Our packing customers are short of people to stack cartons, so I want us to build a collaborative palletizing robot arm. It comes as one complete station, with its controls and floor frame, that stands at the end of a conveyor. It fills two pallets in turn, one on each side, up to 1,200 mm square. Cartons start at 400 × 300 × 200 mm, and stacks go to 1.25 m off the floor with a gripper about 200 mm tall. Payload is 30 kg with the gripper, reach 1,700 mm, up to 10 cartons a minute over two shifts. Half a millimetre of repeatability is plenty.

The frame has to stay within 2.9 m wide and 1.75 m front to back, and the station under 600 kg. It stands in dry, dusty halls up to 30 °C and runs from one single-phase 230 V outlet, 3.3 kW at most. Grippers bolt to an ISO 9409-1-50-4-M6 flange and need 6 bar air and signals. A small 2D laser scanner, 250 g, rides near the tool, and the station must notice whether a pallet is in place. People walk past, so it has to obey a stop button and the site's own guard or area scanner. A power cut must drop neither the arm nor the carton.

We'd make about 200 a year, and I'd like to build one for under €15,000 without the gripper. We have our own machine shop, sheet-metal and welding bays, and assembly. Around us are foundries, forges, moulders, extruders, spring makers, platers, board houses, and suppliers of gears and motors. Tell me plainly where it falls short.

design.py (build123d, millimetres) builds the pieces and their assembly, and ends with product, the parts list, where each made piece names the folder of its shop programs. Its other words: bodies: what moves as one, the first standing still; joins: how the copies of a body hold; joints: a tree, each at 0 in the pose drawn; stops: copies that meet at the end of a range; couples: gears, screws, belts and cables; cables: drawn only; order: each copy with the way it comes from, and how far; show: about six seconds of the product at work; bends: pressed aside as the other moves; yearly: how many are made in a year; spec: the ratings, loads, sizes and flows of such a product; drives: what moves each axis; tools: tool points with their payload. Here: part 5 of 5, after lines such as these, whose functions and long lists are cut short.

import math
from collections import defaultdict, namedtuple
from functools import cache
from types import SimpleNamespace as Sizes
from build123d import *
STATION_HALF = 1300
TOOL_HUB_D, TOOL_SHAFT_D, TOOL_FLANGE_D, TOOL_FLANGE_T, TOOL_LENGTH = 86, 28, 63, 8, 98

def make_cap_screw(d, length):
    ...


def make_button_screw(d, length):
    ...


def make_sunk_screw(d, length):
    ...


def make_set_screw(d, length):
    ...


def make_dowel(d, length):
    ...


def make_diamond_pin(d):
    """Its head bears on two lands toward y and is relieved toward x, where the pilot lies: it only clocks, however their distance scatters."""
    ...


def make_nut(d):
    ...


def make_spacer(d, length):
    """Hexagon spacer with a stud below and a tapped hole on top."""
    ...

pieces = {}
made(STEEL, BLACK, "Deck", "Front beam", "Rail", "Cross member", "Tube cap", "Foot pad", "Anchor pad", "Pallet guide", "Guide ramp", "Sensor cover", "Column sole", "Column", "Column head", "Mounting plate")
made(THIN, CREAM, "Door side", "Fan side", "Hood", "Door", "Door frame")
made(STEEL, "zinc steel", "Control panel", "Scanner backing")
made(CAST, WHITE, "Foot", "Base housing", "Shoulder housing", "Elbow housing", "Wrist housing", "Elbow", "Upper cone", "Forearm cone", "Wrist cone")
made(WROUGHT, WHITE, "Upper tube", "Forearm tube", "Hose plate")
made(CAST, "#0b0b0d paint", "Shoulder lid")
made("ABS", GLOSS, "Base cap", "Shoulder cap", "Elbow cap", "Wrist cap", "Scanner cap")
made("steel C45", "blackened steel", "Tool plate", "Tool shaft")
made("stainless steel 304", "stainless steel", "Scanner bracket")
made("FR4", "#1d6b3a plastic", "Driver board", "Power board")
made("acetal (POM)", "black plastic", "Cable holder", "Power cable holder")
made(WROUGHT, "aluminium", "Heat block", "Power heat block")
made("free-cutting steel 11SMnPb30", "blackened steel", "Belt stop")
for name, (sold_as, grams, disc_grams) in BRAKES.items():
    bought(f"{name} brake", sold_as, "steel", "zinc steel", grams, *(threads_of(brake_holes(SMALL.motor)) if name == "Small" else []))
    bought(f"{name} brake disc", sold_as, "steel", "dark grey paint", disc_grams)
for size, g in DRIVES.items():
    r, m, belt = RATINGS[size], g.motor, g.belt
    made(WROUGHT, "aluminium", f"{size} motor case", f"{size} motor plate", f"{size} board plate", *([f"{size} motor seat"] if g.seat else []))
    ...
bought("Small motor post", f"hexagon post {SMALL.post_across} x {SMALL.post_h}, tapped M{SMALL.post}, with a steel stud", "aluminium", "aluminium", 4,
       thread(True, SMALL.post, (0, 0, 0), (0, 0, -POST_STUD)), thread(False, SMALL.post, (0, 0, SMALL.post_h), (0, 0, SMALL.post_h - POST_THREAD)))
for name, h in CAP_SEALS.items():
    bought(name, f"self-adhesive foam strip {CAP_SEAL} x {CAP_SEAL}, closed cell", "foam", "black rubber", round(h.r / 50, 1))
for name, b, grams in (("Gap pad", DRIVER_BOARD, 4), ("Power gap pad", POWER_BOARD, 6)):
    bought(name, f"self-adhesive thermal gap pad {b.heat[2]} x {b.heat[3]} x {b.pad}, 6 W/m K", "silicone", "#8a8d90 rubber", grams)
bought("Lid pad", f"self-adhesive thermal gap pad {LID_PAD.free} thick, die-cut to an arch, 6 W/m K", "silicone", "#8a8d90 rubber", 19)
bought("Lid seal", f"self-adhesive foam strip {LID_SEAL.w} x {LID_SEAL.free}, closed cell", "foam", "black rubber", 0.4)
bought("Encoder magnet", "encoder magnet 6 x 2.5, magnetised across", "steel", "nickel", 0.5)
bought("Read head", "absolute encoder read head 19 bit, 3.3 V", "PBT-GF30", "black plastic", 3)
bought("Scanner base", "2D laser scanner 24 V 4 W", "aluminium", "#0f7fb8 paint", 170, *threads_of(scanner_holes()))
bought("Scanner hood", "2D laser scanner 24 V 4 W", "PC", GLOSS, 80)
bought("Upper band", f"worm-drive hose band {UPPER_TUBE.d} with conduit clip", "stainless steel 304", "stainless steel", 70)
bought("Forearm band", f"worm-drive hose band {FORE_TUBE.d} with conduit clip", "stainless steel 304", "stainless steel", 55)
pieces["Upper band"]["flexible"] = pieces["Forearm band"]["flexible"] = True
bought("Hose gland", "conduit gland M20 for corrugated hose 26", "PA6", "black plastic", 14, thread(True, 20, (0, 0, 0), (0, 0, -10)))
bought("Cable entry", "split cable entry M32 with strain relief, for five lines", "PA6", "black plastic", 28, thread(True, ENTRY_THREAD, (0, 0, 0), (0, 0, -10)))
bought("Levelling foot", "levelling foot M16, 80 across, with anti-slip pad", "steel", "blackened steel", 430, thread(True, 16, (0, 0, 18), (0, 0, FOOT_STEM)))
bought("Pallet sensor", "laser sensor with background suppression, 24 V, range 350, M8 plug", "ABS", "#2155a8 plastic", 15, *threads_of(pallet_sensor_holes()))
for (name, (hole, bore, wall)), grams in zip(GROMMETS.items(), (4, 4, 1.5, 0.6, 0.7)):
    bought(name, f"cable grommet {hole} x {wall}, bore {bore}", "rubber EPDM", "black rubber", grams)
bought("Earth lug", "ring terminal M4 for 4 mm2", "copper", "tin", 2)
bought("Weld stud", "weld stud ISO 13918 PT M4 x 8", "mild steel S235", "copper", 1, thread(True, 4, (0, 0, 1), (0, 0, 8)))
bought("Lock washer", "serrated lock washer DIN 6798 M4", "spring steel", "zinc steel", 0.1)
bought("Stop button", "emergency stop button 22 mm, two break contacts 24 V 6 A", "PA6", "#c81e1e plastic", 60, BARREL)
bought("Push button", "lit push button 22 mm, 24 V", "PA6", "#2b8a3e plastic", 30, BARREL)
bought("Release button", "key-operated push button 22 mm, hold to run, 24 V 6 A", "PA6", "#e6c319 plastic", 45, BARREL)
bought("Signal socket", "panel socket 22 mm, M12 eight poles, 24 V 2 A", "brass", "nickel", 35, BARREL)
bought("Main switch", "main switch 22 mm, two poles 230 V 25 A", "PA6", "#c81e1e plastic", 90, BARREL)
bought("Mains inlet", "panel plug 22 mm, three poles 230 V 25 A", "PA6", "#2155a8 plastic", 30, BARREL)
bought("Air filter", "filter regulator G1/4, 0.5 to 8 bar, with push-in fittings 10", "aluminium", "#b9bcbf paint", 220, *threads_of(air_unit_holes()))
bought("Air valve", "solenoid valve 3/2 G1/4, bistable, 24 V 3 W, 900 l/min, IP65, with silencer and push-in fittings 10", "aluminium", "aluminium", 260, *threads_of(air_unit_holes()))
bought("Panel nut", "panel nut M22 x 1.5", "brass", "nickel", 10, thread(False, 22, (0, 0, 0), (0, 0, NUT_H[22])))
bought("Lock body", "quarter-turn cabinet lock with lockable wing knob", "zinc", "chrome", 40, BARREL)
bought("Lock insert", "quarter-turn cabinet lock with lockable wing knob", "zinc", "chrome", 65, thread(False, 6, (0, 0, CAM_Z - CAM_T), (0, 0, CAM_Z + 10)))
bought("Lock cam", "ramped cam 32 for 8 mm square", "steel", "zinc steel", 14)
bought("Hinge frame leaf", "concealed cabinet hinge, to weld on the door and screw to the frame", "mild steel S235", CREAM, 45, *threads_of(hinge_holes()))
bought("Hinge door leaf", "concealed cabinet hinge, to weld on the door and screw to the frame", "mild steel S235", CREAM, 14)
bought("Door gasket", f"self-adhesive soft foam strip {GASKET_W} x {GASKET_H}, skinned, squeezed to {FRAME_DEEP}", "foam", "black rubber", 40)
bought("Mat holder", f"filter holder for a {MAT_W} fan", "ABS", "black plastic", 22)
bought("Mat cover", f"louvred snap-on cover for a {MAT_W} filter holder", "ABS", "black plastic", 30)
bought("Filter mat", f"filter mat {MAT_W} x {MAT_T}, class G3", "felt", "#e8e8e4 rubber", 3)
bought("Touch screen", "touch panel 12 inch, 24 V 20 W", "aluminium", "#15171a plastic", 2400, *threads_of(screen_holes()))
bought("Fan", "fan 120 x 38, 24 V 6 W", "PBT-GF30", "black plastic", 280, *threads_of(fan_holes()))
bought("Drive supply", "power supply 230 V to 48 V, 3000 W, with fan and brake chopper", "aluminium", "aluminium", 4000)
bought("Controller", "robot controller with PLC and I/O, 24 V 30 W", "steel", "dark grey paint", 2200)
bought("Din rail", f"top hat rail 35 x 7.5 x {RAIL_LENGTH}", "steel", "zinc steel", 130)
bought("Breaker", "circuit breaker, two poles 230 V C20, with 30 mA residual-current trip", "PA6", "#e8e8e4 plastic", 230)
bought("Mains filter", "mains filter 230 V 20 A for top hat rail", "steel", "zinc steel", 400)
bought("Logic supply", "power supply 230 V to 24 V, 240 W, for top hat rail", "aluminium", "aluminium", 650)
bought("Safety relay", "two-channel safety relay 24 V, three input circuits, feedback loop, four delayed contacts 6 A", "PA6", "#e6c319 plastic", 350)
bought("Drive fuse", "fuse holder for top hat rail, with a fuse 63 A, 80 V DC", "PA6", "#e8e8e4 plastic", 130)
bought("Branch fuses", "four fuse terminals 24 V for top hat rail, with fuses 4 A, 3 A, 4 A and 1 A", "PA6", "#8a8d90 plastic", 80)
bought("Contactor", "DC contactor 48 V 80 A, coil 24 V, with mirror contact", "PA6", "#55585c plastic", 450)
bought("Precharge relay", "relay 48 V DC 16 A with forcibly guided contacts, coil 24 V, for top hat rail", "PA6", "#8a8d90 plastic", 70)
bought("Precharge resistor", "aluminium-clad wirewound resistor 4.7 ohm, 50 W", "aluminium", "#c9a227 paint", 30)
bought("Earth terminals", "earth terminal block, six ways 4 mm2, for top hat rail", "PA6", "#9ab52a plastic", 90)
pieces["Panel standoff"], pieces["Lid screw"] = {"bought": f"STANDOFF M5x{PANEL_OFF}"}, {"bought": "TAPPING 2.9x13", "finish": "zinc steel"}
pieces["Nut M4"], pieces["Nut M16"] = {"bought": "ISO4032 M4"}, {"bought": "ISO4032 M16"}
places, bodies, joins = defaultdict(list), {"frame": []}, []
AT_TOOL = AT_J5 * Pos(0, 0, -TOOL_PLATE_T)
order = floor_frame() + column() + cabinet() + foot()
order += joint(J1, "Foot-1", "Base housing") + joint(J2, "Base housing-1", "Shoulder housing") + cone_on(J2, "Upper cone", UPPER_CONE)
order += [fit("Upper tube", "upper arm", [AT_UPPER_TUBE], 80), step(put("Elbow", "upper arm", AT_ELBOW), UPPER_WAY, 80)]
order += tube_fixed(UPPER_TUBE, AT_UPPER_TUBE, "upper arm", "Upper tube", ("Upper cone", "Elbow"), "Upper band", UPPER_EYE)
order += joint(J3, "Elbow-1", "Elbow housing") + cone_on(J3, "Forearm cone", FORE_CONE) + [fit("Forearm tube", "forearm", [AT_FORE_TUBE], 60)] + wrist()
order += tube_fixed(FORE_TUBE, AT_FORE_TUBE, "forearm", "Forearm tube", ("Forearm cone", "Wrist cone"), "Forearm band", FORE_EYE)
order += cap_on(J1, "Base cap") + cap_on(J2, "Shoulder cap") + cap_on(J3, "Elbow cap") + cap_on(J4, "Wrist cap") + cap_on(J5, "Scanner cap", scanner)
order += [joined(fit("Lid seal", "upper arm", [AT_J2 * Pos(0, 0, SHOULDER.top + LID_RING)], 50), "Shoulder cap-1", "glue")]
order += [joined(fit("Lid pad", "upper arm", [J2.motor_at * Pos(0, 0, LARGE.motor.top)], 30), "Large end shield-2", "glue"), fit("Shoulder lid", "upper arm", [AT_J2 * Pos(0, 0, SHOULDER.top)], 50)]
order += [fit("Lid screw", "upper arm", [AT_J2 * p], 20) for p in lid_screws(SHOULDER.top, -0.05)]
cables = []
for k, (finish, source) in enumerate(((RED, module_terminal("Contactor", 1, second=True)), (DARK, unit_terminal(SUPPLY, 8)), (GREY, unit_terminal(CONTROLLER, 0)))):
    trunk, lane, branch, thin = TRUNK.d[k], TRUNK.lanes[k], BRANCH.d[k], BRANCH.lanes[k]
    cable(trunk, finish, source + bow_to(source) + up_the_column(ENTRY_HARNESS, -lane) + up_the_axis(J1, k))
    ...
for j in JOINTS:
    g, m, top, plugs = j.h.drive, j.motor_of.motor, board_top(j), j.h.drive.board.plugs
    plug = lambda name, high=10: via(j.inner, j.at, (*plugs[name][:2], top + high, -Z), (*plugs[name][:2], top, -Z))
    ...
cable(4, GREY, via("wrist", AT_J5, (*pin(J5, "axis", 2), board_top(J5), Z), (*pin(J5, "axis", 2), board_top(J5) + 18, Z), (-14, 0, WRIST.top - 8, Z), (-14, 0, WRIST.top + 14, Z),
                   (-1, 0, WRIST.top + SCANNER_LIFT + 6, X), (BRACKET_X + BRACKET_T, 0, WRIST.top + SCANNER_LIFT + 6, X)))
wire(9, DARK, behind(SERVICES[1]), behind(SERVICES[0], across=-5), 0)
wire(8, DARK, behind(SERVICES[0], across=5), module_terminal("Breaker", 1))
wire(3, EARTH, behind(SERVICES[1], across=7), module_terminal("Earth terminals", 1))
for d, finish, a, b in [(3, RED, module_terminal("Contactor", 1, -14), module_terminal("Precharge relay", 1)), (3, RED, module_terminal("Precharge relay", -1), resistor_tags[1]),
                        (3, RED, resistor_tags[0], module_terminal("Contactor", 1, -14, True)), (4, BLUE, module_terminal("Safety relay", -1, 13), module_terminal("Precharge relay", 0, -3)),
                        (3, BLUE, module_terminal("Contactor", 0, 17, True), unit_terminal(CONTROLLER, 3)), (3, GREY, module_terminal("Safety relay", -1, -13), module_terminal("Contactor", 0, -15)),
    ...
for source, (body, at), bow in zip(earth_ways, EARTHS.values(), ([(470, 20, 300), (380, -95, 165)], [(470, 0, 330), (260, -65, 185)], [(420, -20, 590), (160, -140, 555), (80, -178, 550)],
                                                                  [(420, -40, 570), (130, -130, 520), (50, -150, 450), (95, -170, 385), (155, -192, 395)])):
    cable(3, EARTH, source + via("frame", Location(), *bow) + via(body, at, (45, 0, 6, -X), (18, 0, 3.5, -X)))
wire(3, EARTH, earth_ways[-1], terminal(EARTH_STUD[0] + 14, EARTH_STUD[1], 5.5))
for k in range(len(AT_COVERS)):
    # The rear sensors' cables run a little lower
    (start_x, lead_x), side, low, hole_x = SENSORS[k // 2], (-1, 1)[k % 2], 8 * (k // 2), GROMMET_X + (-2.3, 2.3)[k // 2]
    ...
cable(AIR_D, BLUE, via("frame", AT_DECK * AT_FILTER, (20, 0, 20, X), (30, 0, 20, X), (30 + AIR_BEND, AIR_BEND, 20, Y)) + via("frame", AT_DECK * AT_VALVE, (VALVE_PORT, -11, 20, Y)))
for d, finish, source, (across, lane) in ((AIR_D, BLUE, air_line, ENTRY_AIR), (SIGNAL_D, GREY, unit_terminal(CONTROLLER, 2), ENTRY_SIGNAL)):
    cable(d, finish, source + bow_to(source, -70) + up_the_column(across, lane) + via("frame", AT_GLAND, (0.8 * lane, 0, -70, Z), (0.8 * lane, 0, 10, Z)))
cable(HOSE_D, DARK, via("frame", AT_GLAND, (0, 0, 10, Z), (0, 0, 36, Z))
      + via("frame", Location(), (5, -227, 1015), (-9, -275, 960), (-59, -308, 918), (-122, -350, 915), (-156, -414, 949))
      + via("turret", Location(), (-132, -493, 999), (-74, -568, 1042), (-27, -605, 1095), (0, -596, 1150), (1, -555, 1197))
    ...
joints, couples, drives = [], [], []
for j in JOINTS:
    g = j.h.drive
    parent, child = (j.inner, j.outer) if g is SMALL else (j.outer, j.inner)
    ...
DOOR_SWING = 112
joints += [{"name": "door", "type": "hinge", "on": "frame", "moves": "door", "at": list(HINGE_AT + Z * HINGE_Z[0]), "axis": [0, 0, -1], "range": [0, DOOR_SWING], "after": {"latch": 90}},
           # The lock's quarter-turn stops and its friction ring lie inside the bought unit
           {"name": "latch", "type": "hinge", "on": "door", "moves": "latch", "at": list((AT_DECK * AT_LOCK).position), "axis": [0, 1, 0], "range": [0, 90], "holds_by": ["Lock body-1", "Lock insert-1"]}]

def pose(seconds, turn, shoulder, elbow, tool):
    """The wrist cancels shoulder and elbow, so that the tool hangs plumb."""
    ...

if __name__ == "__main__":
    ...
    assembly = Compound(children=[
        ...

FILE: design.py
        *[at * make_button_screw(4, 10) for at in places["Button screw M4x10"]],  # Button screw M4x10
        *[at * make_button_screw(5, 10) for at in places["Button screw M5x10"]],  # Button screw M5x10
        *[at * make_button_screw(6, 12) for at in places["Button screw M6x12"]],  # Button screw M6x12

        *[at * make_diamond_pin(3) for at in places["Diamond pin 3x10"]],  # Diamond pin 3x10
        *[at * make_diamond_pin(4) for at in places["Diamond pin 4x16"]],  # Diamond pin 4x16
        *[at * make_diamond_pin(5) for at in places["Diamond pin 5x16"]],  # Diamond pin 5x16
        *[at * make_diamond_pin(6) for at in places["Diamond pin 6x20"]],  # Diamond pin 6x20
        *[at * make_dowel(4, 16) for at in places["Dowel 4x16"]],  # Dowel 4x16
        *[at * make_dowel(8, 24) for at in places["Dowel 8x24"]],  # Dowel 8x24
        *[at * make_nut(4) for at in places["Nut M4"]],  # Nut M4
        *[at * make_nut(16) for at in places["Nut M16"]],  # Nut M16
        *[at * make_cap_screw(2.5, 8) for at in places["Screw M2.5x8"]],  # Screw M2.5x8
        *[at * make_cap_screw(2.5, 12) for at in places["Screw M2.5x12"]],  # Screw M2.5x12
        *[at * make_cap_screw(3, 6) for at in places["Screw M3x6"]],  # Screw M3x6
        *[at * make_cap_screw(3, 8) for at in places["Screw M3x8"]],  # Screw M3x8
        *[at * make_cap_screw(3, 10) for at in places["Screw M3x10"]],  # Screw M3x10
        *[at * make_cap_screw(3, 16) for at in places["Screw M3x16"]],  # Screw M3x16
        *[at * make_cap_screw(3, 25) for at in places["Screw M3x25"]],  # Screw M3x25
        *[at * make_cap_screw(4, 6) for at in places["Screw M4x6"]],  # Screw M4x6
        *[at * make_cap_screw(4, 12) for at in places["Screw M4x12"]],  # Screw M4x12
        *[at * make_cap_screw(4, 16) for at in places["Screw M4x16"]],  # Screw M4x16
        *[at * make_cap_screw(4, 25) for at in places["Screw M4x25"]],  # Screw M4x25
        *[at * make_cap_screw(5, 12) for at in places["Screw M5x12"]],  # Screw M5x12
        *[at * make_cap_screw(5, 16) for at in places["Screw M5x16"]],  # Screw M5x16
        *[at * make_cap_screw(5, 40) for at in places["Screw M5x40"]],  # Screw M5x40
        *[at * make_cap_screw(6, 20) for at in places["Screw M6x20"]],  # Screw M6x20
        *[at * make_cap_screw(6, 25) for at in places["Screw M6x25"]],  # Screw M6x25
        *[at * make_cap_screw(6, 55) for at in places["Screw M6x55"]],  # Screw M6x55
        *[at * make_cap_screw(8, 30) for at in places["Screw M8x30"]],  # Screw M8x30
        *[at * make_cap_screw(8, 65) for at in places["Screw M8x65"]],  # Screw M8x65
        *[at * make_cap_screw(10, 25) for at in places["Screw M10x25"]],  # Screw M10x25
        *[at * make_cap_screw(10, 30) for at in places["Screw M10x30"]],  # Screw M10x30
        *[at * make_cap_screw(12, 45) for at in places["Screw M12x45"]],  # Screw M12x45
        *[at * make_set_screw(3, 4) for at in places["Set screw M3x4"]],  # Set screw M3x4
        *[at * make_set_screw(3, 6) for at in places["Set screw M3x6"]],  # Set screw M3x6
        *[at * make_set_screw(4, 5) for at in places["Set screw M4x5"]],  # Set screw M4x5
        *[at * make_spacer(3, 12) for at in places["Spacer M3x12"]],  # Spacer M3x12
        *[at * make_spacer(3, 35) for at in places["Spacer M3x35"]],  # Spacer M3x35
        *[at * make_spacer(4, 75) for at in places["Spacer M4x75"]],  # Spacer M4x75
        *[at * make_spacer(5, 90) for at in places["Spacer M5x90"]],  # Spacer M5x90
        *[at * make_spacer(5, 95) for at in places["Spacer M5x95"]],  # Spacer M5x95
        *[at * make_sunk_screw(4, 10) for at in places["Sunk screw M4x10"]],  # Sunk screw M4x10
        *[at * make_sunk_screw(4, 12) for at in places["Sunk screw M4x12"]],  # Sunk screw M4x12
        *[at * make_sunk_screw(5, 10) for at in places["Sunk screw M5x10"]],  # Sunk screw M5x10
        *[at * make_sunk_screw(5, 16) for at in places["Sunk screw M5x16"]],  # Sunk screw M5x16
    ])

product = {
    "name": "Collaborative palletizing robot, 30 kg",
    "yearly": 200,
    "pieces": pieces,
    "bodies": bodies,
    "joins": joins,
    "joints": joints,
    "stops": [{"joint": "door", "at": 0, "between": ["Door-1", "Door frame-1"]}, {"joint": "door", "at": DOOR_SWING, "between": ["Door-1", "Door side-1"]}],
    "bends": [["Door gasket-1", "Door-1"]],
    "couples": couples,
    "drives": drives,
    "tools": [{"on": "Tool shaft-1", "at": list((AT_TOOL * Pos(0, 0, -TOOL_LENGTH)).position), "payload_kg": 30}],
    "cables": cables,
    "order": order,
    "show": [pose(1.2, 0, 55, 0, 0), pose(0.7, 0, 36, 22, 0), pose(0.6, 0, 58, 0, 0), pose(1.2, 90, 52, 6, 90), pose(0.7, 90, 18, 30, 90), pose(0.7, 90, 55, 0, 90), pose(1.2, 0, 50, 8, 0),
             pose(0.5, 0, 36, 22, 0), pose(1.2, -90, 60, -4, -90), pose(0.7, -90, 30, 8, -90)],
    "spec": {"grams": 500000, "volts": 230, "watts": 3300, "size": [None, 2 * STATION_HALF, None], "mates": [["Tool shaft-1", "PCD 50"]],
             "loads": [{"on": "Tool shaft-1", "newtons": 300, "way": [0, 0, -1]}]},
}
